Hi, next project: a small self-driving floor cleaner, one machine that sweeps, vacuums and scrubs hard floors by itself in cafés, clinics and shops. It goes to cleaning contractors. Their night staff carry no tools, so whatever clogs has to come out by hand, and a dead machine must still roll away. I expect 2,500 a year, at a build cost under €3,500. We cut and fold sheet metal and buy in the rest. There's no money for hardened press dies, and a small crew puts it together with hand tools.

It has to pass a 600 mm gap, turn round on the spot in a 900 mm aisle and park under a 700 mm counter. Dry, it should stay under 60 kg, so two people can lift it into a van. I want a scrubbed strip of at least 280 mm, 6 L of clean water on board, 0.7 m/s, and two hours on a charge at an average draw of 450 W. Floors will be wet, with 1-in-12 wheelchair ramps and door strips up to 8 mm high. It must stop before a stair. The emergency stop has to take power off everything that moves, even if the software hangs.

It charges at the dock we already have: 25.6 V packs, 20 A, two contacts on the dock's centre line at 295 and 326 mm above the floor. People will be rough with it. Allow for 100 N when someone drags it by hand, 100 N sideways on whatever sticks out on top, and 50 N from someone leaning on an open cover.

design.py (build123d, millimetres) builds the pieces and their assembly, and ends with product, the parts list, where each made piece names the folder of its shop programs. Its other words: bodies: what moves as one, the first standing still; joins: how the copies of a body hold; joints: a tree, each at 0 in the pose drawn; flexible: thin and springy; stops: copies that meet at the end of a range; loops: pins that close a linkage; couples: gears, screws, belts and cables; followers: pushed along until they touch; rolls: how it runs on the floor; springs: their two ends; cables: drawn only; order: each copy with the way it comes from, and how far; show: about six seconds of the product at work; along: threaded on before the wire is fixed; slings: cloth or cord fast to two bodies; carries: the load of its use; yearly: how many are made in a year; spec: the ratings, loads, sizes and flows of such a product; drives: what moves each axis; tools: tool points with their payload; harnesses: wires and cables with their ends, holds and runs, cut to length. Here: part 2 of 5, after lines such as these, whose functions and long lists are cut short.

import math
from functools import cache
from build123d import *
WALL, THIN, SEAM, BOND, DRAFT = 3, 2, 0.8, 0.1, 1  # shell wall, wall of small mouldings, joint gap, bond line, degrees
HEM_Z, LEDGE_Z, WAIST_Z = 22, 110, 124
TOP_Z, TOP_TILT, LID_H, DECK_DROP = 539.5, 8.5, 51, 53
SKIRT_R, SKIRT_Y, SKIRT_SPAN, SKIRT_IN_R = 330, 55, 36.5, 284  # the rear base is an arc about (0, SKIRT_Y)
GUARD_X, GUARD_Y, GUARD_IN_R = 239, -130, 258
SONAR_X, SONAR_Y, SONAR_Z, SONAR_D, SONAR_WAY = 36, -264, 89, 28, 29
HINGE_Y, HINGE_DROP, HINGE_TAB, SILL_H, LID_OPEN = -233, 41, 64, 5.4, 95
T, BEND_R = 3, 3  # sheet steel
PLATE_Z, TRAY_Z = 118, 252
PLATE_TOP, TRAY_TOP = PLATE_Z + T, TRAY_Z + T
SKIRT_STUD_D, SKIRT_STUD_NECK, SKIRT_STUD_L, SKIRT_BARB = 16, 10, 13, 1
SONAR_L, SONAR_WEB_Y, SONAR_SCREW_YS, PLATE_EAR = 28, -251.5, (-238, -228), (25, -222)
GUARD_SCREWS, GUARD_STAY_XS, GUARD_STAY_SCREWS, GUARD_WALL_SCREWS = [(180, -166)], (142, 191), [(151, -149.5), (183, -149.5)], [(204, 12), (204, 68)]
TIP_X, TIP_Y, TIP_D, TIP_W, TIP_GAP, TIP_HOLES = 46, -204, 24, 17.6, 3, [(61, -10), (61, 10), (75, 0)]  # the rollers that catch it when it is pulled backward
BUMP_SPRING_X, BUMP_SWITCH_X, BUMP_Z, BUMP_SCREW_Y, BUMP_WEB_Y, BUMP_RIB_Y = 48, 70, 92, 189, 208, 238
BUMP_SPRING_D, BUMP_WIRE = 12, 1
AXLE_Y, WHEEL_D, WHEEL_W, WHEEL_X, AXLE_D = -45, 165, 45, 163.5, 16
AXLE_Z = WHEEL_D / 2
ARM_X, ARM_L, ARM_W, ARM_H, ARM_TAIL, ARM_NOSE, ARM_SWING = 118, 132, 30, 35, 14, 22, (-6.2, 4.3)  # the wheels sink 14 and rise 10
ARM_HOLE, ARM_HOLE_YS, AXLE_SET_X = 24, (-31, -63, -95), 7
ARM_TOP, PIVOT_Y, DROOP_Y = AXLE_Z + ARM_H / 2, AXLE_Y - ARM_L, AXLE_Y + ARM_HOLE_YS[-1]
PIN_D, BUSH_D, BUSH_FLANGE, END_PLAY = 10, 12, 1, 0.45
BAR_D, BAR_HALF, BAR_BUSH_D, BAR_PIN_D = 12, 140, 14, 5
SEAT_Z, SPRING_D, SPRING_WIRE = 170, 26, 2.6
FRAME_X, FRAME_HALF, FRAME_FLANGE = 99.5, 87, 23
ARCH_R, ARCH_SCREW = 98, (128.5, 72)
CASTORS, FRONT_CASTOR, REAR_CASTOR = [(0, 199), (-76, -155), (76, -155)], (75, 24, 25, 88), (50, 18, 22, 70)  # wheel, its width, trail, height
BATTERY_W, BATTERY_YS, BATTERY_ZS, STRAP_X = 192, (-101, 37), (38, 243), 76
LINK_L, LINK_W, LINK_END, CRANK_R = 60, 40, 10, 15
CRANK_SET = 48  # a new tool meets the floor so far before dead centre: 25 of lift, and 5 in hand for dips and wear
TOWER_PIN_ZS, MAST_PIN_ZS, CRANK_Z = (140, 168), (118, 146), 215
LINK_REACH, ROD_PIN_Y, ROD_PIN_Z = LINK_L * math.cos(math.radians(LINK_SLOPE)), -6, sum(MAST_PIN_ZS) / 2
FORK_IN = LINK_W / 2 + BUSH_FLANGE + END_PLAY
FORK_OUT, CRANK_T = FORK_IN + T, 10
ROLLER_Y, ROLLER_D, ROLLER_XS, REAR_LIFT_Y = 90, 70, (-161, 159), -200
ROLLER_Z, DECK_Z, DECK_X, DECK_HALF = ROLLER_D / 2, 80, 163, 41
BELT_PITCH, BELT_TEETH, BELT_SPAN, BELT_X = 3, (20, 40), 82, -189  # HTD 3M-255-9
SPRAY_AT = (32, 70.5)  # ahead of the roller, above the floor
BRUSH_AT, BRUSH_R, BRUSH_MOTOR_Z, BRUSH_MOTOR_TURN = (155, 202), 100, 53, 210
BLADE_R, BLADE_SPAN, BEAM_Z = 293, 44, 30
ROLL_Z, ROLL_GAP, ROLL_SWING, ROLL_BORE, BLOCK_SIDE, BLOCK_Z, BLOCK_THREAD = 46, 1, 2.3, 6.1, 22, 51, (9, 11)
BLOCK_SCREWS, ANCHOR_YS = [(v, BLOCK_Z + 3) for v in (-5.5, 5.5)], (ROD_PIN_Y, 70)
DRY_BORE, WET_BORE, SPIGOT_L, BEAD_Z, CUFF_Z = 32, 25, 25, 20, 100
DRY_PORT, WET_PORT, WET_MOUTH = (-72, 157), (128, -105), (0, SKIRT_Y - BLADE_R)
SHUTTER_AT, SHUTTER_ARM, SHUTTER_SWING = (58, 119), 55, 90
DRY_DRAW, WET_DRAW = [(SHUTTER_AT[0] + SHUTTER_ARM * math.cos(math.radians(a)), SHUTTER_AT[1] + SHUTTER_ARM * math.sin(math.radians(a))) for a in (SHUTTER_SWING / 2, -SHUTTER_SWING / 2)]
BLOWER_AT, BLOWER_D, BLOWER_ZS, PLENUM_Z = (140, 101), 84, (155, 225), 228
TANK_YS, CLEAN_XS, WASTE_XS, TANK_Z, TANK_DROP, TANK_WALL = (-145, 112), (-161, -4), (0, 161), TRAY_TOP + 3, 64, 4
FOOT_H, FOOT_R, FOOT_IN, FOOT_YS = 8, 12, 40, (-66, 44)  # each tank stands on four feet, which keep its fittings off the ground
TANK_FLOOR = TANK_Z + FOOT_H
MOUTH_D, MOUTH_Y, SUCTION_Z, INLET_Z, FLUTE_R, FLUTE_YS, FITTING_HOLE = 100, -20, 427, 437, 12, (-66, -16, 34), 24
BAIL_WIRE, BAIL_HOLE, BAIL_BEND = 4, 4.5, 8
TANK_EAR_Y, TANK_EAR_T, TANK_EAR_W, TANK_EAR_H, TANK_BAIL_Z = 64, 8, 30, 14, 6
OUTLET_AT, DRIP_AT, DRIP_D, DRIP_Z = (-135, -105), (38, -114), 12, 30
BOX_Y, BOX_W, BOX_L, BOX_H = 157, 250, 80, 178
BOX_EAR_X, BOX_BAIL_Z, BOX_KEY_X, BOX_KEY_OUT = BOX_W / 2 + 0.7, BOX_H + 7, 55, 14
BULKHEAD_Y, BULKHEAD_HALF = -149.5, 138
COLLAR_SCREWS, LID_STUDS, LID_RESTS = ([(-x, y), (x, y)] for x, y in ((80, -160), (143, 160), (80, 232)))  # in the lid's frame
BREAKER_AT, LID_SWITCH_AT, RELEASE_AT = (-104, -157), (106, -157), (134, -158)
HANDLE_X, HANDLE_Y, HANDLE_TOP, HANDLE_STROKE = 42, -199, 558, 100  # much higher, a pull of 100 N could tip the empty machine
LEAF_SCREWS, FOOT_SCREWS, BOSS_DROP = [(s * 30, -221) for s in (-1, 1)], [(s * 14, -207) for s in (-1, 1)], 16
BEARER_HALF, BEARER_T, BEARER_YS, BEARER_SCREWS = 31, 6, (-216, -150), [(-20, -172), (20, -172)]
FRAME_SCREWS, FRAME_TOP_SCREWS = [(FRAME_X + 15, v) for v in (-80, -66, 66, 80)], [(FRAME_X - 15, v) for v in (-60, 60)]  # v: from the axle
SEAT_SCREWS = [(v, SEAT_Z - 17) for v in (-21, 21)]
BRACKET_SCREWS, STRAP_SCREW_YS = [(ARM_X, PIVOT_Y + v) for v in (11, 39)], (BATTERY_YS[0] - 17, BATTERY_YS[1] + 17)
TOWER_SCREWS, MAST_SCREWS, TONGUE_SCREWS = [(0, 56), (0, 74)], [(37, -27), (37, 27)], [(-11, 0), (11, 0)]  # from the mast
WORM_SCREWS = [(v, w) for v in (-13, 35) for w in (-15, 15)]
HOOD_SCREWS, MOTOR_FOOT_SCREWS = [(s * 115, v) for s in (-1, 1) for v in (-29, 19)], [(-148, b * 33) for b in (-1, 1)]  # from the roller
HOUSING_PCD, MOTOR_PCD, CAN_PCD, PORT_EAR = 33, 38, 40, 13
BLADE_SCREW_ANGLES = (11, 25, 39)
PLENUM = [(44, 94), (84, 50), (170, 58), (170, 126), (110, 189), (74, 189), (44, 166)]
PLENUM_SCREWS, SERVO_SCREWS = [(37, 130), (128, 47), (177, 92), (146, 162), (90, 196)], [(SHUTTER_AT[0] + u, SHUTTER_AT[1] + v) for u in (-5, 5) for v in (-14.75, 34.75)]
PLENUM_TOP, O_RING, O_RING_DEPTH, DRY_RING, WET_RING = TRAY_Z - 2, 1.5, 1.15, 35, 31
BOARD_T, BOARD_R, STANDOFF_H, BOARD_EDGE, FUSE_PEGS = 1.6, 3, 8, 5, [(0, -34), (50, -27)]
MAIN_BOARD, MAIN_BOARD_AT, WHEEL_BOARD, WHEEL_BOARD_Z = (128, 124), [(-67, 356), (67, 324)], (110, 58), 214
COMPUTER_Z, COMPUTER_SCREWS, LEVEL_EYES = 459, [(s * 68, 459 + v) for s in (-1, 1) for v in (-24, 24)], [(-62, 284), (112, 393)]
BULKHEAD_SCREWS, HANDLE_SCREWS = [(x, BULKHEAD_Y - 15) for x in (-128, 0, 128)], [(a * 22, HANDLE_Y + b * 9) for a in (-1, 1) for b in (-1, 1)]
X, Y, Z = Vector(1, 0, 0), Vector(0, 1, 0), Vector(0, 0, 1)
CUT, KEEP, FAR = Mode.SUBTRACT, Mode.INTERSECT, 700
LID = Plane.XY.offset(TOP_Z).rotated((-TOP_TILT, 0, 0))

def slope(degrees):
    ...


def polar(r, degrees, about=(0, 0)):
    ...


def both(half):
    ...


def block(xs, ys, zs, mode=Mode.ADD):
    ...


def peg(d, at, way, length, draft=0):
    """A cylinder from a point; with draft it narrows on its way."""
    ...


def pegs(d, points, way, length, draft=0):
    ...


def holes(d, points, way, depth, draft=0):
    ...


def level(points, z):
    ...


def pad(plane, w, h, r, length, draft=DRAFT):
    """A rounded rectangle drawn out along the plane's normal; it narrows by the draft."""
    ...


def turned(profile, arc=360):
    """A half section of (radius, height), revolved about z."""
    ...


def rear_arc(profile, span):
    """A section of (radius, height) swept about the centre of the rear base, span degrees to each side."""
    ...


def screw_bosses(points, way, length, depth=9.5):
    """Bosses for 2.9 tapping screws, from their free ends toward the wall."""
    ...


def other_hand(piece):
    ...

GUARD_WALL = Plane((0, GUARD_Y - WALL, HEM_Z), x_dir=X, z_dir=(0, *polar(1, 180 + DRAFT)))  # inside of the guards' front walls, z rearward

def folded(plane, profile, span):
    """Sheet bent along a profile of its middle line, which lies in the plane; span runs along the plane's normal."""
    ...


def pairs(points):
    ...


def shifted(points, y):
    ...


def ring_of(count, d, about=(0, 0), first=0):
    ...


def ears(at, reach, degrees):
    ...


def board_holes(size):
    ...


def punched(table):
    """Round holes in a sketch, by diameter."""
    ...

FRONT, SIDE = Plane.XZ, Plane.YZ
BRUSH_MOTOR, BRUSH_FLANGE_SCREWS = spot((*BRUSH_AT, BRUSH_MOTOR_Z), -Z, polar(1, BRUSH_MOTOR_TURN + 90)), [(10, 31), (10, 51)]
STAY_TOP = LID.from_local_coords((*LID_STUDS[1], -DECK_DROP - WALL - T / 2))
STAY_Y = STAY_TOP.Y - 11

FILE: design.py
FRAME_PROFILE = [(FRAME_X + FRAME_FLANGE, PLATE_TOP + T / 2), (FRAME_X, PLATE_TOP + T / 2), (FRAME_X, TRAY_Z - T / 2), (FRAME_X - FRAME_FLANGE, TRAY_Z - T / 2)]


def make_side_frame():
    with BuildPart() as frame:
        add(folded(FRONT, FRAME_PROFILE, both(FRAME_HALF)))
        block((0, FAR), both(58), (0, PLATE_TOP + 10), CUT)  # room for the spring and the motor cable
        holes(5.5, level(FRAME_SCREWS, PLATE_TOP), Z, T)
        holes(5, level(FRAME_TOP_SCREWS, TRAY_Z), -Z, T)
        holes(5, [(FRAME_X - T / 2, v, z) for v, z in SEAT_SCREWS], X, T)
        holes(3, [(FRAME_X - T / 2, u, WHEEL_BOARD_Z + v) for u, v in board_holes(WHEEL_BOARD)], X, T)
    return frame.part


SEAT_PROFILE = [(FRAME_X + T, SEAT_Z - 36), (FRAME_X + T, SEAT_Z + T / 2), (ARM_X + 15, SEAT_Z + T / 2)]


def make_spring_seat():
    with BuildPart() as seat:
        add(folded(FRONT, SEAT_PROFILE, both(30)))
        holes(5.5, [(FRAME_X + T / 2, v, z) for v, z in SEAT_SCREWS], X, T)
        holes(5, [(ARM_X, 0, SEAT_Z)], Z, T)
        block((FRAME_X, FRAME_X + 1.5 * T + BEND_R), both(9), (SEAT_Z - BEND_R, FAR), CUT)  # the coil clears the bend
    return seat.part


BRACKET_HALF = ARM_W / 2 + BUSH_FLANGE + END_PLAY + T / 2
BRACKET_PROFILE = [(-BRACKET_HALF, -14), (-BRACKET_HALF, PLATE_Z - AXLE_Z - T / 2), (BRACKET_HALF, PLATE_Z - AXLE_Z - T / 2), (BRACKET_HALF, -14)]


def make_pivot_bracket():
    """It carries two bushes of the pivot bar, and the pin that ends the arm's droop."""
    with BuildPart() as bracket:
        add(folded(FRONT, BRACKET_PROFILE, (-47, 15)))
        fillet(bracket.edges().filter_by(Axis.X).group_by(Axis.Z)[0], 10)
        holes(BAR_BUSH_D, [(-30, 0, 0)], X, 60)
        holes(PIN_D + 0.2, [(-30, DROOP_Y - PIVOT_Y, 0)], X, 60)
        holes(5.5, [(0, y - PIVOT_Y, PLATE_Z - AXLE_Z) for _, y in BRACKET_SCREWS], -Z, T)
    return bracket.part


def make_pivot_bar():
    """Pinned in both arms, it lines the wheels up and is their anti-roll bar: 90 N/mm from wheel to wheel."""
    with BuildPart() as bar:
        pegs(BAR_D, [(0, 0, -BAR_HALF)], Z, 2 * BAR_HALF)
        chamfer(bar.edges().filter_by(GeomType.CIRCLE), 1)
        holes(BAR_PIN_D, [(-BAR_D / 2, 0, z) for z in both(ARM_X)], X, BAR_D)
    return bar.part


def make_wheel_arm():
    """A length of flat bar; the origin is on the axle."""
    with BuildPart() as arm:
        block(both(ARM_W / 2), (-ARM_L - ARM_TAIL, ARM_NOSE), both(ARM_H / 2))
        holes(AXLE_D, [(-ARM_W / 2, 0, 0)], X, ARM_W)
        holes(BAR_D, [(-ARM_W / 2, -ARM_L, 0)], X, ARM_W)
        chamfer(arm.edges().filter_by(GeomType.CIRCLE), 0.4)
        holes(ARM_HOLE, [(-ARM_W / 2, y, 0) for y in ARM_HOLE_YS], X, ARM_W)
        holes(BAR_PIN_D, [(0, -ARM_L, -ARM_H / 2)], Z, ARM_H)
        holes(8, [(s * AXLE_SET_X, ARM_NOSE, 0) for s in (-1, 1)], -Y, ARM_NOSE)  # set screws on the axle's flat
    return arm.part


def coil(d, wire, length):
    with BuildPart() as spring:
        pegs(d, [(0, 0, 0)], Z, length)
        holes(d - 2 * wire, [(0, 0, 0)], Z, length)
    return spring.part


def make_wheel_spring():
    return coil(SPRING_D, SPRING_WIRE, SEAT_Z - ARM_TOP)


def make_bumper_spring():
    return coil(BUMP_SPRING_D, BUMP_WIRE, BUMP_RIB_Y - BUMP_WEB_Y)


def arch_body(inset):
    drum = peg(2 * (ARCH_R - inset), (-50, 0, AXLE_Z - PLATE_TOP), X, 100)
    return drum & pad(Plane.XY, 56 - 2 * inset, 220, 3, 70)


def make_wheel_arch():
    tabs = [(ARCH_SCREW[0] - WHEEL_X, s * ARCH_SCREW[1]) for s in (-1, 1)]
    with BuildPart() as arch:
        add(arch_body(0))
        add([pad(Plane((x + 2, y, 0)), 14, 14, 3, WALL, 0) for x, y in tabs])
        add(arch_body(THIN), mode=CUT)
        holes(4.5, level(tabs, 0), Z, WALL)
    return arch.part


POST_D, POST_L, POST_THREAD, POST_DRILL = 16, TRAY_Z - PLATE_TOP, 15, 19
REAR_POST, FRONT_POST = (28, PLATE_Z - REAR_CASTOR[3]), (24, PLATE_Z - FRONT_CASTOR[3])  # diameter, length


def make_post():
    with BuildPart() as post:
        pegs(POST_D, [(0, 0, 0)], Z, POST_L)
        chamfer(post.edges().filter_by(GeomType.CIRCLE), 0.5)
        for z, way in ((0, Z), (POST_L, -Z)):
            holes(6, [(0, 0, z)], way, POST_THREAD)
            holes(5, [(0, 0, z)], way, POST_DRILL)
    return post.part


def castor_post(d, length):
    with BuildPart() as post:
        pegs(d, [(0, 0, 0)], Z, length)
        chamfer(post.edges().filter_by(GeomType.CIRCLE), 0.5)
        holes(10, [(0, 0, 0)], Z, length)
    return post.part


def make_castor_post():
    return castor_post(*REAR_POST)


def make_front_castor_post():
    return castor_post(*FRONT_POST)


STRUT_THREAD, STRUT_DRILL, TOMMY_D, TOMMY_Z = 20, 25, 6, 45


def make_castor_strut():
    """A stud joins it to a castor's post through the plate; it leads the moment of a sill's blow up into the tray."""
    with BuildPart() as strut:
        pegs(FRONT_POST[0], [(0, 0, 0)], Z, POST_L)
        chamfer(strut.edges().filter_by(GeomType.CIRCLE), 0.5)
        for d, z, way, depth in ((10, 0, Z, STRUT_THREAD), (8.5, 0, Z, STRUT_DRILL), (6, POST_L, -Z, POST_THREAD), (5, POST_L, -Z, POST_DRILL)):
            holes(d, [(0, 0, z)], way, depth)
        holes(TOMMY_D, [(-FRONT_POST[0] / 2, 0, TOMMY_Z)], X, FRONT_POST[0])  # for the bar that tightens it
    return strut.part


TIP_Z, TIP_HALF, TIP_HEAD_HALF, TIP_TAPER_ZS = TIP_GAP + TIP_D / 2, 9, 17.5, (58, 100)
TIP_PROFILE = [(TIP_X + T / 2, TIP_Z - TIP_HALF), (TIP_X + T / 2, PLATE_Z - T / 2), (TIP_HOLES[-1][0] + 8, PLATE_Z - T / 2)]


def make_tip_leg():
    """Narrow between castor and squeegee, it widens toward its head, which takes the moment of a sill."""
    low, high = TIP_TAPER_ZS
    edge = [(TIP_HALF, 0), (TIP_HALF, low), (TIP_HEAD_HALF, high), (TIP_HEAD_HALF, PLATE_Z)]
    with BuildPart() as leg:
        add(folded(FRONT, TIP_PROFILE, both(TIP_HEAD_HALF)))
        with BuildSketch(SIDE):
            Polygon(*[(s * y, z) for s in (1, -1) for y, z in edge[::s]], align=None)
        extrude(amount=FAR, mode=KEEP)
        fillet(leg.edges().filter_by(Axis.X).group_by(Axis.Z)[0], TIP_HALF - 1)
        holes(5.1, [(TIP_X, 0, TIP_Z)], X, T)
        holes(5.5, level(TIP_HOLES, PLATE_Z), -Z, T)
    return leg.part


GUARD_STAY_PROFILE = [*((GUARD_Y - WALL - T / 2 - (z - HEM_Z) * slope(DRAFT), z) for z in (HEM_Z + 3, PLATE_Z - T / 2)), (GUARD_STAY_SCREWS[0][1] - 7, PLATE_Z - T / 2)]


@cache
def make_right_guard_stay():
    """It backs the guard's front wall down to the hem, where a kerb strikes."""
    (x0, x1), (x, top) = GUARD_STAY_XS, GUARD_WALL_SCREWS[1]
    with BuildPart() as stay:
        add(folded(SIDE, GUARD_STAY_PROFILE, (x0, x + 11)))
        with BuildSketch(GUARD_WALL.offset(-1)):
            Polygon((x0, 0), (x1, 0), (x0, top), align=None)
            with Locations((x1 + 20, top + 30)):
                RectangleRounded(40, 40, 5)
        extrude(amount=40, mode=CUT)
        holes(4, [GUARD_WALL.from_local_coords((*at, -1)) for at in GUARD_WALL_SCREWS], GUARD_WALL.z_dir, T + 2)
        holes(5.5, level(GUARD_STAY_SCREWS, PLATE_Z), -Z, T)
    return stay.part


def make_left_guard_stay():
    return other_hand(make_right_guard_stay())


SONAR_PROFILE = [(SONAR_WEB_Y, SONAR_Z - 19), (SONAR_WEB_Y, PLATE_Z - T / 2), (PLATE_EAR[1], PLATE_Z - T / 2)]


def make_sonar_bracket():
    """It holds a sonar in its hole in the skirt, so that the skirt carries no wire."""
    with BuildPart() as bracket:
        add(folded(SIDE, SONAR_PROFILE, both(19)))
        with BuildSketch(FRONT) as outline:
            with Locations((0, SONAR_Z)):
                Circle(18)
                Rectangle(20, 40, align=(Align.CENTER, Align.MIN))
            fillet(outline.vertices().group_by(Axis.Y)[-2], 3)
        extrude(amount=FAR, mode=KEEP)
        holes(SONAR_D, [(0, SONAR_WEB_Y - T / 2, SONAR_Z)], Y, T)
        holes(4.5, [(0, y, PLATE_Z) for y in SONAR_SCREW_YS], -Z, T)
    return bracket.part


SKIRT_GROOVE = (PLATE_Z - LEDGE_Z - 0.3, PLATE_Z - LEDGE_Z + WALL)


def make_skirt_stud():
    z0, z1 = SKIRT_GROOVE
    with BuildPart() as stud:
        add(stepped([(SKIRT_STUD_D, 0, z0), (SKIRT_STUD_NECK, z0, z1), (SKIRT_STUD_D, z1, SKIRT_STUD_L)]))
        ends = stud.edges().filter_by(GeomType.CIRCLE).sort_by(Axis.Z)
        chamfer([ends[0], ends[-1]], 0.5)
        holes(4.2, [(0, 0, 0)], Z, SKIRT_STUD_L)
    return stud.part


STRAP_PROFILE = [(y + s * u, z) for y, s in zip(BATTERY_YS, (-1, 1))
                 for u, z in ((T / 2, BATTERY_ZS[0] - T / 2), (T / 2, PLATE_Z - T / 2), (25, PLATE_Z - T / 2))[::s]]


def make_battery_strap():
    with BuildPart() as strap:
        add(folded(SIDE, STRAP_PROFILE, both(13)))
        holes(5.5, [(0, y, PLATE_Z) for y in STRAP_SCREW_YS], -Z, T)
    return strap.part


def make_battery_pad():
    """Foam, 12 thick and pressed to 9."""
    with BuildPart() as cushion:
        add(pad(Plane.XY, 120, 100, 6, 12, 0))
    return cushion.part


def under_deck(y):
    """The middle of a sheet that lies under the collar's deck."""
    return y, STAY_TOP.Z - (y - STAY_TOP.Y) * slope(TOP_TILT)


BULKHEAD_PROFILE = [(BULKHEAD_Y - 23, TRAY_TOP + T / 2), (BULKHEAD_Y, TRAY_TOP + T / 2), under_deck(BULKHEAD_Y), under_deck(BULKHEAD_Y - 72.5)]
STAY_PROFILE = [(STAY_Y - 23, TRAY_TOP + T / 2), (STAY_Y, TRAY_TOP + T / 2), under_deck(STAY_Y), under_deck(STAY_Y + 18)]
STANDOFFS = [(x + u, z + v) for x, z in MAIN_BOARD_AT for u, v in board_holes(MAIN_BOARD)]


def make_bulkhead():
    with BuildPart() as wall:
        add(folded(SIDE, BULKHEAD_PROFILE, both(BULKHEAD_HALF)))
        holes(5.5, level(BULKHEAD_SCREWS, TRAY_TOP), Z, T)
        for d, points in ((4, COLLAR_SCREWS), (8, [LID_SWITCH_AT]), (10.2, [BREAKER_AT])):
            holes(d, [LID.from_local_coords(at) for at in level(points, -DECK_DROP)], -LID.z_dir, 10)
        for d, points in ((3, STANDOFFS), (4, COMPUTER_SCREWS), (12, LEVEL_EYES)):
            holes(d, [(x, BULKHEAD_Y - T / 2, z) for x, z in points], Y, T)
        for x, y in CASTORS[1:]:  # the foot clears the screws of the castors' struts
            block((x - 8, x + 8), (y - 8, 0), (0, TRAY_TOP + 9), CUT)
        for x, _ in BULKHEAD_SCREWS[::2]:  # the driver passes the top flange
            block((x - 12, x + 12), both(FAR), (under_deck(BULKHEAD_Y)[1] - 8, FAR), CUT)
        with BuildSketch(LID.offset(-DECK_DROP)):  # the flange ends in a tongue for the hinge, between the handle's tubes
            for x, y in ((BEARER_HALF, -182.5), (HINGE_TAB, -167)):
                with Locations(pairs([(x + 60, y - 40)])):
                    RectangleRounded(120, 80, 5)
            with Locations(FOOT_SCREWS + BEARER_SCREWS):
                Circle(2.25)
        extrude(amount=-10, mode=CUT)
    return wall.part


def make_hinge_bearer():
    """It backs the bulkhead's tongue, takes the hinge's screws, and holds the handle's tubes from behind."""
    rear, front = BEARER_YS
    with BuildPart() as bearer:
        with BuildSketch() as outline:
            with Locations((0, rear)):
                Rectangle(2 * BEARER_HALF, front - rear, align=(Align.CENTER, Align.MIN))
                Rectangle(2 * HANDLE_X + 16, 14, align=(Align.CENTER, Align.MIN))
            fillet(outline.vertices(), 4)
            punched([(4, FOOT_SCREWS + BEARER_SCREWS)])
        extrude(amount=BEARER_T)
    return bearer.part


def make_collar_stay():
    with BuildPart() as stay:
        add(folded(SIDE, STAY_PROFILE, both(9)))
        holes(5.5, [(0, STAY_Y - 15, TRAY_TOP)], Z, T)
        holes(4, [Vector(0, STAY_TOP.Y, STAY_TOP.Z) + LID.z_dir * T], -LID.z_dir, 2 * T)
    return stay.part


BUMP_PROFILE = [(BUMP_SCREW_Y - 7, PLATE_Z - T / 2), (BUMP_WEB_Y - T / 2, PLATE_Z - T / 2), (BUMP_WEB_Y - T / 2, BUMP_Z - 12)]


def make_bumper_bracket():
    with BuildPart() as bracket:
        add(folded(SIDE, BUMP_PROFILE, both(22)))
        for s in (-1, 1):
            x = s * (BUMP_SPRING_X - BUMP_SWITCH_X) / 2
            holes(4.5, [(x, BUMP_SCREW_Y, PLATE_Z)], -Z, T)
            holes(8, [(x, BUMP_WEB_Y, BUMP_Z)], -Y, T)  # M8 x 1, for the switch and the spring's peg
    return bracket.part


# ---------------------------------------------------------------- the two lifts; y = 0 at the mast
TOWER_X = FORK_IN + T / 2
TOWER_PROFILE = [(-TOWER_X, CRANK_Z + 22), (-TOWER_X, PLATE_TOP + T / 2), (TOWER_X, PLATE_TOP + T / 2), (TOWER_X, TOWER_PIN_ZS[1] + 12)]


def make_lift_tower():
    with BuildPart() as tower:
        add(folded(FRONT, TOWER_PROFILE, (-84, 20)))
        block(both(FAR), (-FAR, LINK_REACH - 13), (0, CRANK_Z - 22), CUT)
        block(both(FAR), (-FAR, LINK_REACH - 9), (0, PLATE_TOP + 8), CUT)
        fillet(tower.edges().filter_by(Axis.X).group_by(Axis.Z)[-1], 5)
        holes(PIN_D + 0.2, [(-FORK_OUT, LINK_REACH, z) for z in TOWER_PIN_ZS], X, 2 * FORK_OUT)
        holes(5, level(TOWER_SCREWS, PLATE_TOP), Z, T)
        holes(14, [(-FORK_OUT, 0, CRANK_Z)], X, T)
        holes(5.1, [(FORK_IN, ANCHOR_YS[1], ROD_PIN_Z)], X, T)  # for the squeegee's spring
        holes(4.5, [(-FORK_OUT, v, CRANK_Z + w) for v, w in WORM_SCREWS], X, T)
    return tower.part


def link_section():
    with BuildSketch() as section:
        with Locations((0, 0), (LINK_L, 0)):
            Circle(LINK_END)
        Rectangle(LINK_L, 6, align=(Align.MIN, Align.CENTER))
        fillet([v for v in section.vertices() if abs(v.Y) > 1], 4)
    return section.sketch


def make_lift_link():
    with BuildPart() as link:
        extrude(SIDE * link_section(), amount=LINK_W / 2, both=True)
        holes(BUSH_D, [(-LINK_W / 2, y, 0) for y in (0, LINK_L)], X, LINK_W)
    return link.part


MAST_TOP = MAST_PIN_ZS[1] + 11
DECK_CHEEK_PROFILE = [(TOWER_X + 22, DECK_Z + 1.5 * T), (TOWER_X, DECK_Z + 1.5 * T), (TOWER_X, MAST_TOP)]


def make_deck_cheek():
    half, foot = 34, DECK_CHEEK_PROFILE[0][1]
    with BuildPart() as cheek:
        add(folded(FRONT, DECK_CHEEK_PROFILE, both(half)))
        with BuildSketch(SIDE) as outline:
            Polygon((half, 0), (half, foot + 14), (12, foot + 22), (12, MAST_TOP), (-12, MAST_TOP), (-12, foot + 22), (-half, foot + 14), (-half, 0), align=None)
            fillet(outline.vertices().group_by(Axis.Y)[-1], 8)
        extrude(amount=60, mode=KEEP)
        holes(PIN_D + 0.2, [(FORK_IN, 0, z) for z in MAST_PIN_ZS], X, T)
        holes(5.1, [(FORK_IN, -ROD_PIN_Y, ROD_PIN_Z)], X, T)
        holes(5.5, level(MAST_SCREWS, foot - T / 2), Z, T)
    return cheek.part


def make_squeegee_cheek():
    """Its lower edge ends the beam's roll."""
    with BuildPart() as cheek:
        with BuildSketch() as outline:
            with Locations((0, MAST_TOP)):
                Rectangle(24, MAST_TOP - BEAM_Z - T - ROLL_GAP, align=(Align.CENTER, Align.MAX))
            fillet(outline.vertices().group_by(Axis.Y)[-1], 8)
            fillet(outline.vertices().group_by(Axis.Y)[0], 2)
            punched([(PIN_D + 0.2, [(0, z) for z in MAST_PIN_ZS]), (5.1, [(ROD_PIN_Y, ROD_PIN_Z)]), (4.5, BLOCK_SCREWS)])
        extrude(amount=T)
    return cheek.part


def make_roll_block():
    with BuildPart() as bearing:
        block(both(FORK_IN), both(BLOCK_SIDE / 2), (BLOCK_Z - BLOCK_SIDE / 2, BLOCK_Z + BLOCK_SIDE / 2))
        holes(ROLL_BORE, [(0, -BLOCK_SIDE / 2, ROLL_Z)], Y, BLOCK_SIDE)
        chamfer(bearing.edges().filter_by(GeomType.CIRCLE), 0.5)
        for s in (-1, 1):
            for d, depth in zip((4, 3.3), BLOCK_THREAD):
                holes(d, [(s * FORK_IN, v, z) for v, z in BLOCK_SCREWS], -X * s, depth)
    return bearing.part


ANCHOR_OUT, ANCHOR_NECK, PULL_SPRING_D, PULL_WIRE = 12, 4, 15, 2
PULL_SPRING_L = ANCHOR_YS[1] - ANCHOR_YS[0] + ANCHOR_NECK  # inside its hooks


def make_squeegee_spring():
    """It draws the mast forward with 60 N, which the sloping links turn into 24 N on the blade."""
    return coil(PULL_SPRING_D, PULL_WIRE, PULL_SPRING_L)


CRANK_PIN = Vector(0, *polar(CRANK_R, -90 - CRANK_SET, (0, CRANK_Z)))
ROD = CRANK_PIN - Vector(0, ROD_PIN_Y, ROD_PIN_Z)
CRANK_D, ROD_L, ROD_FLOAT = 2 * CRANK_R + 10, ROD.length, 15


def make_lift_crank():
    with BuildPart() as crank:
        pegs(CRANK_D, [(0, 0, 0)], Z, CRANK_T)
        chamfer(crank.edges().filter_by(GeomType.CIRCLE), 0.5)
        holes(8, [(0, 0, 0)], Z, CRANK_T)
        holes(5, [(-CRANK_R, 0, 0)], Z, CRANK_T)
        holes(5, [(CRANK_D / 2, 0, CRANK_T / 2)], -X, CRANK_D / 2)  # set screw on the shaft's flat
    return crank.part


def make_lift_rod():
    """Its slot leaves the lowered tool lying on the floor by its own weight, free to sink 5 and to rise 10."""
    with BuildPart() as rod:
        with BuildSketch():
            with Locations((-ROD_L / 2, 0)):
                SlotCenterToCenter(ROD_L, 16)
            Circle(3.1, mode=CUT)
            with Locations((-ROD_L + ROD_FLOAT / 2, 0)):
                SlotCenterToCenter(ROD_FLOAT, 6.2, mode=CUT)
        extrude(amount=T)
    return rod.part


# ---------------------------------------------------------------- brush deck and side brush; y = 0 at the roller
DECK_PROFILE = [(s * (DECK_X + T / 2), z) for s, foot in ((-1, 11), (1, 50)) for z in (DECK_Z + T / 2, foot)[::s]]
MOTOR_Z = ROLLER_Z + BELT_SPAN
MOTOR_PROFILE = [(-DECK_X + 24, DECK_Z + 1.5 * T), (-DECK_X - T / 2, DECK_Z + 1.5 * T), (-DECK_X - T / 2, MOTOR_Z + 28)]
BELT_GUARD_SCREWS = pairs([(31, 15)])
HOUSING_SCREWS, MOTOR_SCREWS = ring_of(3, HOUSING_PCD, first=90), ring_of(4, MOTOR_PCD, first=45)
IDLER_SCREW = (-32, 69)


def make_deck_carrier():
    with BuildPart() as carrier:
        add(folded(FRONT, DECK_PROFILE, both(DECK_HALF)))
        for x in (DECK_X, -DECK_X - T):
            holes(8.5, [(x, *SPRAY_AT)], X, T)
        holes(HOUSING_BORE, [(-DECK_X, 0, ROLLER_Z)], -X, T)
        holes(3, [(-DECK_X, v, ROLLER_Z + w) for v, w in HOUSING_SCREWS + BELT_GUARD_SCREWS], -X, T)
        holes(ROLLER_D + 2, [(DECK_X, 0, ROLLER_Z)], X, T)  # the roller slides out through the right leg
        holes(4, [(DECK_X, *IDLER_SCREW)], X, T)
        for d, points in ((5, pairs(MAST_SCREWS)), (4, MOTOR_FOOT_SCREWS), (3.4, HOOD_SCREWS), (DRY_BORE + 4, [(DRY_PORT[0], 0)])):
            holes(d, level(points, DECK_Z), Z, T)
    return carrier.part


def make_idler_plate():
    """It carries the idler's bearing. The spray plug's head places it, and one thumb screw clamps it to the carrier."""
    with BuildPart() as plate:
        with BuildSketch() as outline:
            Polygon((-22, 11), (22, 11), (43, 52), (43, DECK_Z + 2), (-41, DECK_Z + 2), (-41, 52), align=None)
            fillet(outline.vertices(), 8)
            punched([(HOUSING_BORE, [(0, ROLLER_Z)]), (3, shifted(HOUSING_SCREWS, ROLLER_Z)), (13.2, [SPRAY_AT]), (4.2, [IDLER_SCREW])])
        extrude(amount=T)
    return plate.part


def make_motor_bracket():
    """Its upright is narrower than its foot, and clears the base plate and the pressed bumper at every height of the deck."""
    half, neck, foot, top = 38.5, 33, MOTOR_PROFILE[0][1], MOTOR_PROFILE[-1][1]
    with BuildPart() as bracket:
        add(folded(FRONT, MOTOR_PROFILE, both(half)))
        with BuildSketch(SIDE) as outline:
            Polygon((half, 0), (half, foot + 5), (neck, foot + 9), (neck, top), (-neck, top), (-neck, foot + 9), (-half, foot + 5), (-half, 0), align=None)
            fillet(outline.vertices().group_by(Axis.Y)[-1], 20)
        extrude(amount=-FAR, mode=KEEP)
        holes(4.5, level(MOTOR_FOOT_SCREWS, DECK_Z + T), Z, T)
        with BuildSketch(SIDE.offset(-DECK_X)):  # slots to tension the belt
            with Locations((0, MOTOR_Z)):
                SlotCenterToCenter(2, 21, rotation=90)
                with Locations(MOTOR_SCREWS):
                    SlotCenterToCenter(2, 4.5, rotation=90)
        extrude(amount=-T, mode=CUT)
    return bracket.part


def hood_body(inset):
    r = ROLLER_D / 2 + 6 - inset
    with BuildPart() as body:
        with BuildSketch(SIDE):
            with BuildLine():
                y, z = polar(r, 2, (0, ROLLER_Z))
                lip = y + (z - 11) * slope(2)
                ThreePointArc((y, z), (0, ROLLER_Z + r), (-y, z))
                Polyline((-y, z), (-lip, 11), (lip, 11), (y, z))
            make_face()
        extrude(amount=DECK_X + 5, both=True)
    return body.part


def spigot(bore, z):
    """The outside of a hose spigot that ends at z + SPIGOT_L: a lead-in, and a bead that holds the stretched cuff."""
    r, crest = bore / 2, z + BEAD_Z
    return turned([(0, z), (r + 0.5, z), (r + 0.3, crest - 1), (r + 1, crest), (r - 0.4, z + SPIGOT_L), (0, z + SPIGOT_L)])


SPRAY_D, SPRAY_WALL, SPRAY_THREAD, SPRAY_JETS = 12, 3, 11.5, range(-140, 141, 40)
SPRAY_WAY = Vector(0, -SPRAY_AT[0], ROLLER_Z - SPRAY_AT[1]).normalized()  # the jets wet the roller through the hood

def make_brush_hood():
    with BuildPart() as hood:
        add(hood_body(0) & pad(Plane.XY, 2 * DECK_X, 120, 3, DECK_Z, 0.6))
        screw_bosses(level(HOOD_SCREWS, DECK_Z), -Z, 22, 22)
        add(Pos(X=DRY_PORT[0]) * spigot(DRY_BORE, CUFF_Z))
        pegs(DRY_BORE + 2.2, [(DRY_PORT[0], 0, CUFF_Z)], -Z, 34, -0.7)
        holes(DRY_BORE - 4, [(DRY_PORT[0], 0, CUFF_Z + SPIGOT_L)], -Z, 59, -0.7)
        holes(6, [(x, -SPRAY_WAY.Y * (ROLLER_D / 2 + 4.5), ROLLER_Z) for x in SPRAY_JETS], Z, DECK_Z)
        add(hood_body(WALL), mode=CUT)
    return hood.part


FLAP_H = 26


def make_hood_flap():
    """It closes the hood behind the roller, and turns the swept dirt up into the air stream."""
    with BuildPart() as flap:
        add(pad(Plane.XY, 2 * DECK_X - 8, FLAP_H, 2, THIN, 0))
    return flap.part


def belt_guard_body(inset):
    return pad(Plane((0, 35, 0)), 50 - 2 * inset, 120 - 2 * inset, 24 - inset, 34 - inset)


def make_belt_guard():
    """It covers the lower pulley, where the belt runs in."""
    with BuildPart() as guard:
        add(belt_guard_body(0))
        add(pad(Plane((0, BELT_GUARD_SCREWS[0][1], 0)), 72, 12, 4, WALL))
        add(belt_guard_body(THIN), mode=CUT)
        split(bisect_by=Plane((0, 42, 0), z_dir=Y + Z * slope(DRAFT)), keep=Keep.BOTTOM)
        holes(3.4, level(BELT_GUARD_SCREWS, 0), Z, WALL)
    return guard.part


def make_spray_bar():
    with BuildPart() as bar:
        pegs(SPRAY_D, [(-DECK_X, 0, 0)], X, 2 * DECK_X)
        holes(SPRAY_D - 2 * SPRAY_WALL, [(-DECK_X, 0, 0)], X, 2 * DECK_X)
        for s in (-1, 1):
            holes(8, [(s * DECK_X, 0, 0)], -X * s, SPRAY_THREAD)
            holes(7, [(s * DECK_X, 0, 0)], -X * s, 13)
        holes(1, [(x, 0, 0) for x in SPRAY_JETS], SPRAY_WAY, SPRAY_D)
    return bar.part


HOUSING_D, HOUSING_T, HOUSING_BORE, BEARING = 42, 9, 19, (8, 22, 7)
STUB_D, STUB_PIN_END, CLIP_GROOVE = 12, 5, (6, 7.05, 7.8)
# With the door off, a thumb screw frees the idler's plate with its stub; the roller then slides out sideways along the floor.
DRIVE_STUB_L, DRIVE_STUB_IN, IDLER_STUB_L, IDLER_STUB_IN = 30, 15, 11, 22
STUB_INS, STUB_XS = (DRIVE_STUB_IN, IDLER_STUB_IN), (DECK_X + T, DECK_X + 2 * T)


def make_bearing_housing():
    with BuildPart() as housing:
        pegs(HOUSING_D, [(0, 0, 0)], Z, HOUSING_T)
        holes(BEARING[1], [(0, 0, 0)], Z, BEARING[2])  # H7 seat for a sealed stainless 608 bearing
        chamfer([e for e in housing.edges().filter_by(GeomType.CIRCLE) if e.center().Z != BEARING[2]], 0.5)
        holes(HOUSING_BORE, [(0, 0, 0)], Z, HOUSING_T)
        holes(3.4, level(HOUSING_SCREWS, 0), Z, HOUSING_T)
    return housing.part


def stub(length, reach):
    groove, z0, z1 = CLIP_GROOVE
    with BuildPart() as part:
        pegs(STUB_D, [(0, 0, 0)], -Z, reach)
        pegs(BEARING[0], [(0, 0, 0)], Z, length)
        ends = part.edges().filter_by(GeomType.CIRCLE).sort_by(Axis.Z)
        chamfer([ends[0], ends[-1]], 0.5)
        add(turned([(groove / 2, z0), (5, z0), (5, z1), (groove / 2, z1)]), mode=CUT)
        holes(3, [(-STUB_D / 2, 0, STUB_PIN_END - reach)], X, STUB_D)
    return part.part


def make_drive_stub():
    return stub(DRIVE_STUB_L, DRIVE_STUB_IN)


def make_idler_stub():
    return stub(IDLER_STUB_L, IDLER_STUB_IN)


BRUSH_FLANGE_Z = BRUSH_MOTOR_Z - PLATE_Z + T / 2
BRUSH_PROFILE = [(-20, T / 2), (26, T / 2), (26, BRUSH_FLANGE_Z), (3, BRUSH_FLANGE_Z)]


def make_brush_bracket():
    """It hangs the side brush's motor behind the bumper; drawn in the motor's frame."""
    with BuildPart() as bracket:
        add(folded(FRONT, BRUSH_PROFILE, (-58, 19)))
        block((20, FAR), (-FAR, 24), both(FAR), CUT)
        block(both(FAR), (-FAR, 24), (-FAR, 0), CUT)
        fillet(bracket.edges().filter_by(Axis.Z).group_by(Axis.Y)[0], 5)
        holes(14, [(0, 0, 0)], Z, T)
        holes(4.5, [(w, v, 0) for v, w in WORM_SCREWS], Z, T)
        holes(5, level(BRUSH_FLANGE_SCREWS, BRUSH_FLANGE_Z - T / 2), Z, T)
    return bracket.part


# ---------------------------------------------------------------- squeegee
BLADE_SCREWS = [polar(BLADE_R, a - 90, (0, SKIRT_Y)) for a in BLADE_SCREW_ANGLES]
MOUTH_SCREWS = ears(WET_MOUTH, WET_BORE / 2 + PORT_EAR, 0)


def arc_strip(half, z0, z1, span):
    return rear_arc([(BLADE_R - half, z0), (BLADE_R + half, z0), (BLADE_R + half, z1), (BLADE_R - half, z1)], span)


def make_squeegee_beam():
    with BuildPart() as beam:
        add(arc_strip(17, 0, T, BLADE_SPAN))
        add(pad(Plane((0, REAR_LIFT_Y - 16, 0)), 2 * FORK_OUT + 2, 58, 18, T, 0))
        fillet(beam.edges().filter_by(Axis.Z).filter_by(lambda e: abs(e.center().X) > 100), 12)
        for d, points in ((WET_BORE - 4, [WET_MOUTH]), (4, pairs(BLADE_SCREWS) + MOUTH_SCREWS), (5.5, shifted(TONGUE_SCREWS, REAR_LIFT_Y))):
            holes(d, level(points, 0), Z, T)
    return beam.part


CLEVIS_HALF = (BLOCK_SIDE + 1 + T) / 2
CLEVIS_PROFILE = [(s * CLEVIS_HALF, z) for s in (-1, 1) for z in (BEAM_Z + 1.5 * T, ROLL_Z + 9)[::s]]


def make_beam_clevis():
    """One pin with an R-clip holds it on the roll block: the blade follows the floor, and comes off without tools.
    With the skirt off and the mast raised, it is drawn back, pushed to one side, and swung out between the guards."""
    with BuildPart() as clevis:
        add(folded(SIDE, CLEVIS_PROFILE, both(18)))
        fillet(clevis.edges().filter_by(Axis.Y).group_by(Axis.Z)[-1], 6)
        holes(ROLL_BORE, [(0, -BLOCK_SIDE, ROLL_Z)], Y, 2 * BLOCK_SIDE)
        holes(5, level(TONGUE_SCREWS, BEAM_Z + T), Z, T)
    return clevis.part


def blade_body(inset):
    """The rear lip thins to 1.5, and trails at 32 degrees to wipe with its edge."""
    section = [(inset - 15, 0), (24 - 0.6 * inset, 0), (15.2 - 0.8 * inset, 14), (14 - inset, BEAM_Z - inset), (inset - 14, BEAM_Z - inset)]
    return rear_arc([(BLADE_R + r, z) for r, z in section], BLADE_SPAN - 0.5 - inset / 5)


def make_squeegee_blade():
    """Both lips in one moulding; water and air pass the notches of the front lip, which keep the vacuum in it near 2 kPa."""
    with BuildPart() as blade:
        add(blade_body(0) - blade_body(WALL))
        holes(WET_BORE - 5, [(*WET_MOUTH, BEAM_Z)], -Z, WALL)
        holes(4.5, level(pairs(BLADE_SCREWS), BEAM_Z), -Z, WALL)
        with Locations((0, SKIRT_Y, 0)), PolarLocations(BLADE_R - 14, 16, -127.5, 80):
            Box(10, 7, 10, mode=CUT)
    return blade.part


def make_blade_clamp():
    first, middle, last = BLADE_SCREW_ANGLES
    with BuildPart() as clamp:
        add(arc_strip(8, 0, T, (last - first) / 2 + 2.5).rotate(Axis((0, SKIRT_Y, 0), Z), middle))
        fillet(clamp.edges().filter_by(Axis.Z), 3)
        holes(4.5, level(BLADE_SCREWS, 0), Z, T)
    return clamp.part


# ---------------------------------------------------------------- air and water
def hose_port(bore, ring):
    with BuildPart() as port:
        with BuildSketch():
            Circle(ring / 2 + 3.5)
            SlotCenterToCenter(bore + 2 * PORT_EAR, 13)
            punched([(4.5, ears((0, 0), bore / 2 + PORT_EAR, 0))])
        extrude(amount=WALL)
        add(spigot(bore, WALL))
        holes(bore - 3.5, [(0, 0, 0)], Z, WALL + SPIGOT_L, 0.6)
        r = ring / 2 - 0.25
        add(turned([(r, 0), (r + 2.1, 0), (r + 2.05, O_RING_DEPTH), (r + 0.05, O_RING_DEPTH)]), mode=CUT)  # groove of the O-ring
    return port.part


def make_dry_port():
    return hose_port(DRY_BORE, DRY_RING)


def make_wet_port():
    return hose_port(WET_BORE, WET_RING)


def plenum_body(inset):
    with BuildPart() as body:
        with BuildSketch(Plane.XY.offset(PLENUM_TOP)) as outline:
            Polygon(*PLENUM, align=None)
            fillet(outline.vertices(), 14)
            if inset:
                offset(amount=-inset)
        extrude(amount=PLENUM_Z + inset - PLENUM_TOP, taper=DRAFT)
    return body.part


def make_plenum():
    with BuildPart() as plenum:
        add(plenum_body(0))
        pegs(17, level(PLENUM_SCREWS, PLENUM_TOP), -Z, WALL)
        pegs(8.5, level(PLENUM_SCREWS, TRAY_Z), -Z, WALL)  # these bear on the tray, and set the gasket's squeeze
        screw_bosses(level(SERVO_SCREWS, PLENUM_Z - 10), Z, 11)
        add(plenum_body(2.5), mode=CUT)
        holes(4.5, level(PLENUM_SCREWS, TRAY_Z), -Z, 2 * WALL)
        holes(38, [(*BLOWER_AT, PLENUM_Z)], Z, WALL)
        holes(10.4, [(*SHUTTER_AT, PLENUM_Z)], Z, WALL)
    return plenum.part


def make_plenum_gasket():
    """Closed-cell foam, 3 thick and pressed to 2."""
    with BuildPart() as gasket:
        for grow, mode in ((1, Mode.ADD), (-3.5, CUT)):
            with BuildSketch() as outline:
                Polygon(*PLENUM, align=None)
                fillet(outline.vertices(), 14)
                offset(amount=grow)
            extrude(amount=3, mode=mode)
    return gasket.part


SHUTTER_H, SHUTTER_D = PLENUM_TOP - PLENUM_Z - 0.5, DRY_BORE + 12


def spline_section(d, turn=0):
    """The 25-tooth spline of a standard servo."""
    Polygon(*[polar(d / 2 - 0.25 * (k % 2), turn + k * 7.2) for k in range(50)], align=None)


def make_shutter():
    """It shuts one of the two holes in the tray; it is swung with the blower off. A screw holds its hub on the servo's spline."""
    with BuildPart() as shutter:
        with BuildSketch():
            Circle(9)
            Rectangle(SHUTTER_ARM, 14, align=(Align.MIN, Align.CENTER))
            with Locations((SHUTTER_ARM, 0)):
                Circle(SHUTTER_D / 2)
        extrude(amount=-2.5)
        pegs(9.8, [(0, 0, -SHUTTER_H)], Z, SHUTTER_H - 1, -0.6)
        add(pad(Plane((34, 0, -2.5), x_dir=X, z_dir=-Z), 60, 2.2, 0.8, SHUTTER_H - 4.7, 0.6))  # this rib rides on the plenum's floor, and keeps the seal pressed
        holes(6.6, [(0, 0, 0)], -Z, SHUTTER_H - 6.5, 0.6)
        with BuildSketch(Plane.XY.offset(-SHUTTER_H)):
            spline_section(5.86, SHUTTER_SWING / 2)
        extrude(amount=4.5, mode=CUT)
        holes(3.4, [(0, 0, 0)], -Z, SHUTTER_H)
    return shutter.part


def make_shutter_seal():
    """Soft closed-cell foam with a slip film, 3 thick and pressed to 2."""
    with BuildPart() as seal:
        pegs(SHUTTER_D, [(0, 0, 0)], Z, 3)
        holes(SHUTTER_D - 9, [(0, 0, 0)], Z, 3)
    return seal.part


CAN_D, CAN_H = 100, 76


def can_body(inset):
    return peg(CAN_D - 2 * inset, (0, 0, inset), Z, CAN_H - inset, -DRAFT)


def make_muffler():
    with BuildPart() as can:
        add(can_body(0) - can_body(WALL))
        for d, points in ((4.5, ring_of(3, CAN_PCD)), (24, [(0, 0)]), (11, ring_of(3, CAN_PCD + 2, first=60))):
            holes(d, level(points, 0), Z, WALL)
    return can.part


def make_muffler_liner():
    """Foam that carries the blower and deadens its exhaust."""
    with BuildPart() as liner:
        add(can_body(WALL))
        holes(BLOWER_D - 1, [(0, 0, BLOWER_ZS[0] - PLATE_TOP)], Z, CAN_H, -0.6)
        holes(66, [(0, 0, 0)], Z, CAN_H, -DRAFT)
    return liner.part


def make_blower_gasket():
    """Foam, 4.5 thick and pressed to 3."""
    with BuildPart() as gasket:
        pegs(62, [(0, 0, 0)], Z, 4.5)
        holes(38, [(0, 0, 0)], Z, 4.5)
    return gasket.part


def tank_feet(xs):
    return [(x, y) for x in (xs[0] + FOOT_IN, xs[1] - FOOT_IN) for y in FOOT_YS]


def tank_foot(inset):
    r = FOOT_R - inset * slope(22.5)
    with BuildPart() as foot:
        with BuildSketch(FRONT) as section:
            Polygon((0, inset), (r, inset), (r + FOOT_H, FOOT_H + inset), (FOOT_R + FOOT_H + 2, FOOT_H + inset), (0, FOOT_H + inset + 2), align=None)
            for corner, radius in (((r, inset), 6 - inset), ((r + FOOT_H, FOOT_H + inset), 4 + inset)):
                fillet(section.vertices().sort_by_distance(corner)[0], radius)
        revolve()
    return foot.part


def tank_body(xs, inset, flutes=()):
    """The top follows the lid."""
    with BuildPart() as body:
        with BuildSketch(Plane.XY.offset(TANK_FLOOR + inset)) as outline:
            with Locations((sum(xs) / 2, sum(TANK_YS) / 2)):
                RectangleRounded(xs[1] - xs[0] - 2 * inset, TANK_YS[1] - TANK_YS[0] - 2 * inset, 30 - inset)
            for at in flutes:
                with Locations(at):
                    Circle(FLUTE_R + inset, mode=CUT)
                fillet(outline.vertices().sort_by_distance(at)[:2], 10 - inset)
        extrude(amount=260)
        split(bisect_by=LID.offset(-TANK_DROP - inset), keep=Keep.BOTTOM)
        ends = body.faces().sort_by(Axis.Z)
        fillet(ends[0].edges() + ends[-1].edges(), 8 - inset)
        add([Pos(*at, TANK_Z) * tank_foot(inset) for at in tank_feet(xs)])
    return body.part


def tank_mouth(xs):
    return LID.from_local_coords((sum(xs) / 2, MOUTH_Y, -TANK_DROP))


CLEAN_HOLES, WASTE_HOLES = [(FITTING_HOLE, OUTLET_AT)], [(DRY_BORE, WET_DRAW), (WET_BORE, WET_PORT)]
TANK_TOPS = [Plane(tank_mouth(xs), x_dir=LID.y_dir, z_dir=LID.z_dir) for xs in (CLEAN_XS, WASTE_XS)]


def clean_body(inset):
    return tank_body(CLEAN_XS, inset)


def waste_body(inset):
    """Flutes stiffen its sides against the suction."""
    return tank_body(WASTE_XS, inset, [(x, y) for x in (WASTE_XS[0] - 4, WASTE_XS[1] + 4) for y in FLUTE_YS])


def tank(body, xs, floor_holes):
    with BuildPart() as part:
        add(body(0))
        holes(MOUTH_D, [tank_mouth(xs) + LID.z_dir], -LID.z_dir, 10)
        for d, at in floor_holes:
            holes(d, [(*at, TANK_FLOOR)], Z, 2 * TANK_WALL)
        add(body(TANK_WALL), mode=CUT)
    return part.part


def make_clean_tank():
    """It lifts out, and is filled and rinsed at a sink; its outlet shuts as it leaves the probe."""
    return tank(clean_body, CLEAN_XS, CLEAN_HOLES)


def make_waste_tank():
    """It lifts out, and is poured out by its mouth; nothing opens below the water."""
    return tank(waste_body, WASTE_XS, WASTE_HOLES)


def make_tank_ear():
    with BuildPart() as ear:
        block(both(TANK_EAR_T / 2), both(TANK_EAR_W / 2), (0, TANK_EAR_H))
        holes(BAIL_HOLE, [(-TANK_EAR_T / 2, 0, TANK_BAIL_Z)], X, TANK_EAR_T)
    return ear.part


def bail_path(tip, leg, high):
    """Corners of a bail's middle line; it swings about x."""
    return [(s * x, y) for s in (-1, 1) for x, y in ((leg, high), (leg, 0), (tip, 0))[::s]]


TANK_BAIL = bail_path(TANK_EAR_Y - TANK_EAR_T / 2 - 2, TANK_EAR_Y + TANK_EAR_T / 2 + BAIL_BEND, 62)
BOX_BAIL = bail_path(BOX_EAR_X + WALL + 1, BOX_EAR_X - BAIL_BEND, 34)


def bail(corners):
    with BuildPart() as wire:
        with BuildLine() as path:
            FilletPolyline(*corners, radius=BAIL_BEND)
        with BuildSketch(SIDE.offset(corners[0][0])):
            Circle(BAIL_WIRE / 2)
        sweep(path=path.wire())
    return wire.part


def make_tank_bail():
    return bail(TANK_BAIL)


def make_box_bail():
    return bail(BOX_BAIL)


def make_tank_cap():
    """A rubber bung with a bar to pull it by."""
    r = MOUTH_D / 2
    with BuildPart() as cap:
        add(turned([(0, -12), (r - 1, -12), (r + 0.8, -8), (r + 0.8, 0), (r + 7, 0), (r + 7, 3), (r - 3, 3), (r - 4, -9), (0, -9)]))
        add(pad(Plane.XY.offset(-9), 56, 5, 2, 22, 2))
        holes(1.5, [(0, 15, -12)], Z, 3)  # lets air in as the pump draws water
    return cap.part


PIPE_FOOT = TANK_Z + 1


def standpipe(d, top):
    with BuildPart() as pipe:
        pegs(d, [(0, 0, PIPE_FOOT)], Z, top - PIPE_FOOT)
        chamfer(pipe.edges().sort_by(Axis.Z)[0], 1)
        holes(d - 4, [(0, 0, 0)], Z, top)
    return pipe.part


def make_suction_pipe():
    return standpipe(DRY_BORE, SUCTION_Z)


def make_inlet_pipe():
    return standpipe(WET_BORE, INLET_Z)


MAT_T, MAT_RIM, MAT_BLISTERS = TANK_Z - TRAY_TOP, 10, pairs(shifted(FRAME_TOP_SCREWS, AXLE_Y))
MAT_HOLES = [(DRY_BORE - 1.6, [DRY_PORT, DRY_DRAW, WET_DRAW]), (WET_BORE - 1.2, [WET_PORT]), (16, [OUTLET_AT]), (DRIP_D - 3, [DRIP_AT]), (13, CASTORS[:1])]


def make_tank_mat():
    """A rubber pan under both tanks, with an apron under the dust box. What is spilt runs down the drip tube, past all electrics, to the floor
    ahead of the squeegee. Its holes are 5% small, and seal round the pipes that plug into them."""
    middle, wide, long = (0, sum(TANK_YS) / 2), WASTE_XS[1] - CLEAN_XS[0] + 20, TANK_YS[1] - TANK_YS[0] + 6
    with BuildPart() as mat:
        add(pad(Plane((*middle, 0)), wide, long, 38, MAT_T + MAT_RIM))
        add(pad(Plane((0, BOX_Y - 15, 0)), BOX_W, BOX_L + 26, 22, MAT_T))
        add(pad(Plane((*middle, MAT_T)), wide - 6, long - 6, 35, MAT_RIM, -2), mode=CUT)
        feet = level(tank_feet(CLEAN_XS) + tank_feet(WASTE_XS), MAT_T)
        pegs(2 * FOOT_R + 13, feet, Z, 4, 5)  # cups that place the tanks' feet
        holes(2 * FOOT_R + 1, feet, Z, 4, -45)
        for d, at in WASTE_HOLES:
            pegs(d + 8, [(*at, MAT_T)], Z, FOOT_H - 2, 5)
        pegs(16, level(MAT_BLISTERS, MAT_T), Z, 2.5, 10)  # closed over the heads of screws
        holes(11, level(MAT_BLISTERS, 0), Z, MAT_T, 10)
        pegs(DRIP_D + 6.6, [(*DRIP_AT, 0)], -Z, 18, 2)
        holes(DRIP_D - 0.6, [(*DRIP_AT, 0)], -Z, 18)
        for d, points in MAT_HOLES:
            holes(d, level(points, 0), Z, MAT_T + FOOT_H)
    return mat.part


def make_drip_tube():
    return stepped([(DRIP_D, DRIP_Z, TRAY_TOP)], DRIP_D - 2)


BOX_DRAFT, BOX_STUBS = 0.6, (130, 22)  # the inlet rises high into the bag, so that no dirt runs back
BOX_SOCKETS = [(x, y - BOX_Y) for x, y in (DRY_PORT, DRY_DRAW)]


def box_body(inset):
    return pad(Plane((0, 0, BOX_H), x_dir=X, z_dir=-Z), BOX_W - 2 * inset, BOX_L - 2 * inset, 25 - inset, BOX_H - inset, BOX_DRAFT)


def box_moulding():
    with BuildPart() as box:
        add(box_body(0))
        add(pad(Plane((BOX_KEY_X, BOX_L / 2, BOX_H), x_dir=X, z_dir=-Z), WALL, 2 * BOX_KEY_OUT, 1.2, 80, BOX_DRAFT))
        for s in (-1, 1):  # ears for the bail
            add(pad(Plane((s * BOX_EAR_X, 0, BOX_H), x_dir=X, z_dir=-Z), 2 * WALL, 16, 1, WALL))
            add(pad(Plane((s * (BOX_EAR_X + WALL / 2), 0, BOX_H)), WALL, 16, 1, 14, BOX_DRAFT))
        add(box_body(WALL), mode=CUT)
        pegs(DRY_BORE, level(BOX_SOCKETS, 0), -Z, 5.5, 5)  # these find the holes in the tray
        for at, high in zip(BOX_SOCKETS, BOX_STUBS):  # stubs for bag and filter
            pegs(DRY_BORE, [(*at, 0)], Z, high, BOX_DRAFT)
            holes(DRY_BORE - 4, [(*at, -5.5)], Z, high + 6, BOX_DRAFT)
    return box.part


def make_dust_box():
    with BuildPart() as box:
        add(box_moulding())
        holes(BAIL_HOLE, [(-BOX_W, 0, BOX_BAIL_Z)], X, 2 * BOX_W)
    return box.part


def make_dust_cover():
    with BuildPart() as cover:
        add(pad(Plane.XY, BOX_W, BOX_L, 25, 2.5, 0))
        down = Plane((0, 0, 0), x_dir=X, z_dir=-Z)
        add(pad(down, BOX_W - 6.6, BOX_L - 6.6, 21.7, 9) - pad(down, BOX_W - 10.2, BOX_L - 10.2, 19.9, 9, -DRAFT))
        add(pad(Plane((0, 22, 2.5)), 90, 2.2, 1, 12))
    return cover.part


def make_cover_gasket():
    with BuildPart() as gasket:
        with BuildSketch():
            RectangleRounded(BOX_W + 1, BOX_L + 1, 25.5)
            RectangleRounded(BOX_W - 6.6, BOX_L - 6.6, 21.7, mode=CUT)
        extrude(amount=3)
    return gasket.part


def bare_board(size, peg_holes=()):
    with BuildPart() as board:
        with BuildSketch():
            RectangleRounded(*size, BOARD_R)
            punched([(3.2, board_holes(size)), *peg_holes])
        extrude(amount=BOARD_T)
    return board.part


def make_power_board():
    return bare_board(MAIN_BOARD, [(2.4, FUSE_PEGS)])


def make_control_board():
    return bare_board(MAIN_BOARD)


def make_wheel_board():
    return bare_board(WHEEL_BOARD)


# ---------------------------------------------------------------- standard parts
BUTTON_HEADS = {3: (5.7, 1.65, 2), 4: (7.6, 2.2, 2.5), 5: (9.5, 2.75, 3), 6: (10.5, 3.3, 4), 8: (14, 4.4, 5)}  # across, high, key


def hexagon(across, z0, z1):
    return Solid.extrude(Face(Wire.make_polygon(level(ring_of(6, across / math.cos(math.pi / 6)), z0))), Z * (z1 - z0))


def stepped(steps, bore=0):
    """A round part from its steps of (diameter, from, to) along z."""
    with BuildPart() as part:
        for d, z0, z1 in steps:
            pegs(d, [(0, 0, z0)], Z, z1 - z0)
        if bore:
            holes(bore, [(0, 0, -FAR)], Z, 2 * FAR)
    return part.part


def make_button_screw(d, length):
    head, high, key = BUTTON_HEADS[d]
    with BuildPart() as screw:
        with BuildSketch(FRONT):
            with BuildLine():
                Polyline((head * 0.25, high), (0, high), (0, -length), (d / 2, -length), (d / 2, 0), (head / 2, 0), (head / 2, high * 0.15))
                RadiusArc((head * 0.25, high), (head / 2, high * 0.15), head * 0.45)
            make_face()
        revolve()
        add(hexagon(key, high * 0.4, high), mode=CUT)
    return screw.part


def make_flange_screw(length):
    with BuildPart() as screw:
        add(make_button_screw(4, length))
        pegs(9.4, [(0, 0, 0)], Z, 0.8)
    return screw.part


ROLL_PIN_L, ROLL_PIN_HOLE, R_CLIP_WIRE = 35, 30.1, 1.5


def make_roll_pin():
    with BuildPart() as pin:
        add(stepped([(6, -ROLL_PIN_L, 0), (10, 0, 2)]))
        chamfer(pin.edges().sort_by(Axis.Z)[0], 0.9)
        holes(R_CLIP_WIRE + 0.1, [(-3, 0, -ROLL_PIN_HOLE)], X, 6)
    return pin.part


def make_r_clip():
    """Its straight leg lies along x, in the pin's hole."""
    with BuildPart() as clip:
        with BuildLine() as path:
            FilletPolyline((-9, 0), (22, 0), (22, 8), (13, 8), (5.5, 1.6), (0, 4.1), (-5, 1.8), (-9, 4.5), radius=2.5)
        with BuildSketch(SIDE.offset(-9)):
            Circle(R_CLIP_WIRE / 2)
        sweep(path=path.wire())
    return clip.part


def make_spring_anchor():
    """The spring's hook lies in its groove."""
    groove = ANCHOR_OUT - 1.2, ANCHOR_OUT + 1.2
    with BuildPart() as anchor:
        add(hexagon(8, 0, 3))
        add(stepped([(5, -10, 0), (6, 3, groove[0]), (ANCHOR_NECK, *groove), (6, groove[1], ANCHOR_OUT + 3)]))
    return anchor.part


def make_ball_stud():
    with BuildPart() as stud:
        add(hexagon(9, 0, 2.5))
        add(stepped([(4, -8, 0), (5.6, 2.5, 10)]))
        with Locations((0, 0, 11)):
            Sphere(3.5)
    return stud.part


def make_tapping_screw(length):
    with BuildPart() as screw:
        add(turned([(0, -length), (0.3, -length), (1.45, 2.3 - length), (1.45, 0), (2.75, 0), (2.75, 1.4), (1.8, 2.4), (0, 2.4)]))
    return screw.part


def make_nut(d, across, high):
    with BuildPart() as nut:
        add(hexagon(across, 0, high))
        holes(d, [(0, 0, 0)], Z, high)
    return nut.part


def make_lock_nut(d, across, high, over_ring):
    with BuildPart() as nut:
        add(make_nut(d, across, high))
        add(stepped([(across - 0.8, high, over_ring)], d))
    return nut.part


def make_weld_nut():
    with BuildPart() as nut:
        add(pad(Plane.XY.rotated((0, 0, 45)), 9, 9, 1, 4.2, 0))
        holes(5, [(0, 0, 0)], Z, 4.2)
    return nut.part


def make_shoulder_screw(length, head=10, high=4.5):
    return stepped([(5, -9.5, -2.4), (3.9, -2.4, 0), (6, 0, length), (head, length, length + high)])


def make_o_ring(bore):
    with BuildPart() as ring:
        Torus((bore + O_RING) / 2, O_RING / 2)
    return ring.part


def make_e_clip(groove, thick):
    with BuildPart() as clip:
        add(stepped([(2 * groove, 0, thick)], groove))
        block((0, groove), both(0.42 * groove), (0, thick), CUT)
    return clip.part


def make_clevis_pin(grip):
    return stepped([(15, 0, 2.5), (PIN_D, -grip - 0.2, 0), (8, -grip - 1.25, -grip - 0.2), (PIN_D - 0.4, -grip - 3.5, -grip - 1.25)])


def make_grommet(w, h, r):
    with BuildPart() as grommet:
        for grow, z0, z1 in ((2.5, -1.5, 0), (0, 0, T), (2.5, T, T + 1.5)):
            add(pad(Plane.XY.offset(z0), w + 2 * grow, h + 2 * grow, r + grow, z1 - z0, 0))
        add(pad(Plane.XY.offset(-2), w - 3, h - 3, r - 1.5, 10, 0), mode=CUT)
    return grommet.part


def make_tie_mount():
    with BuildPart() as mount:
        add(pad(Plane.XY, 13, 13, 1.5, 1.2, 0))
        block(both(3.5), both(3.5), (1.2, 4))
        block(both(2), both(3.5), (1.2, 2.8), CUT)
    return mount.part
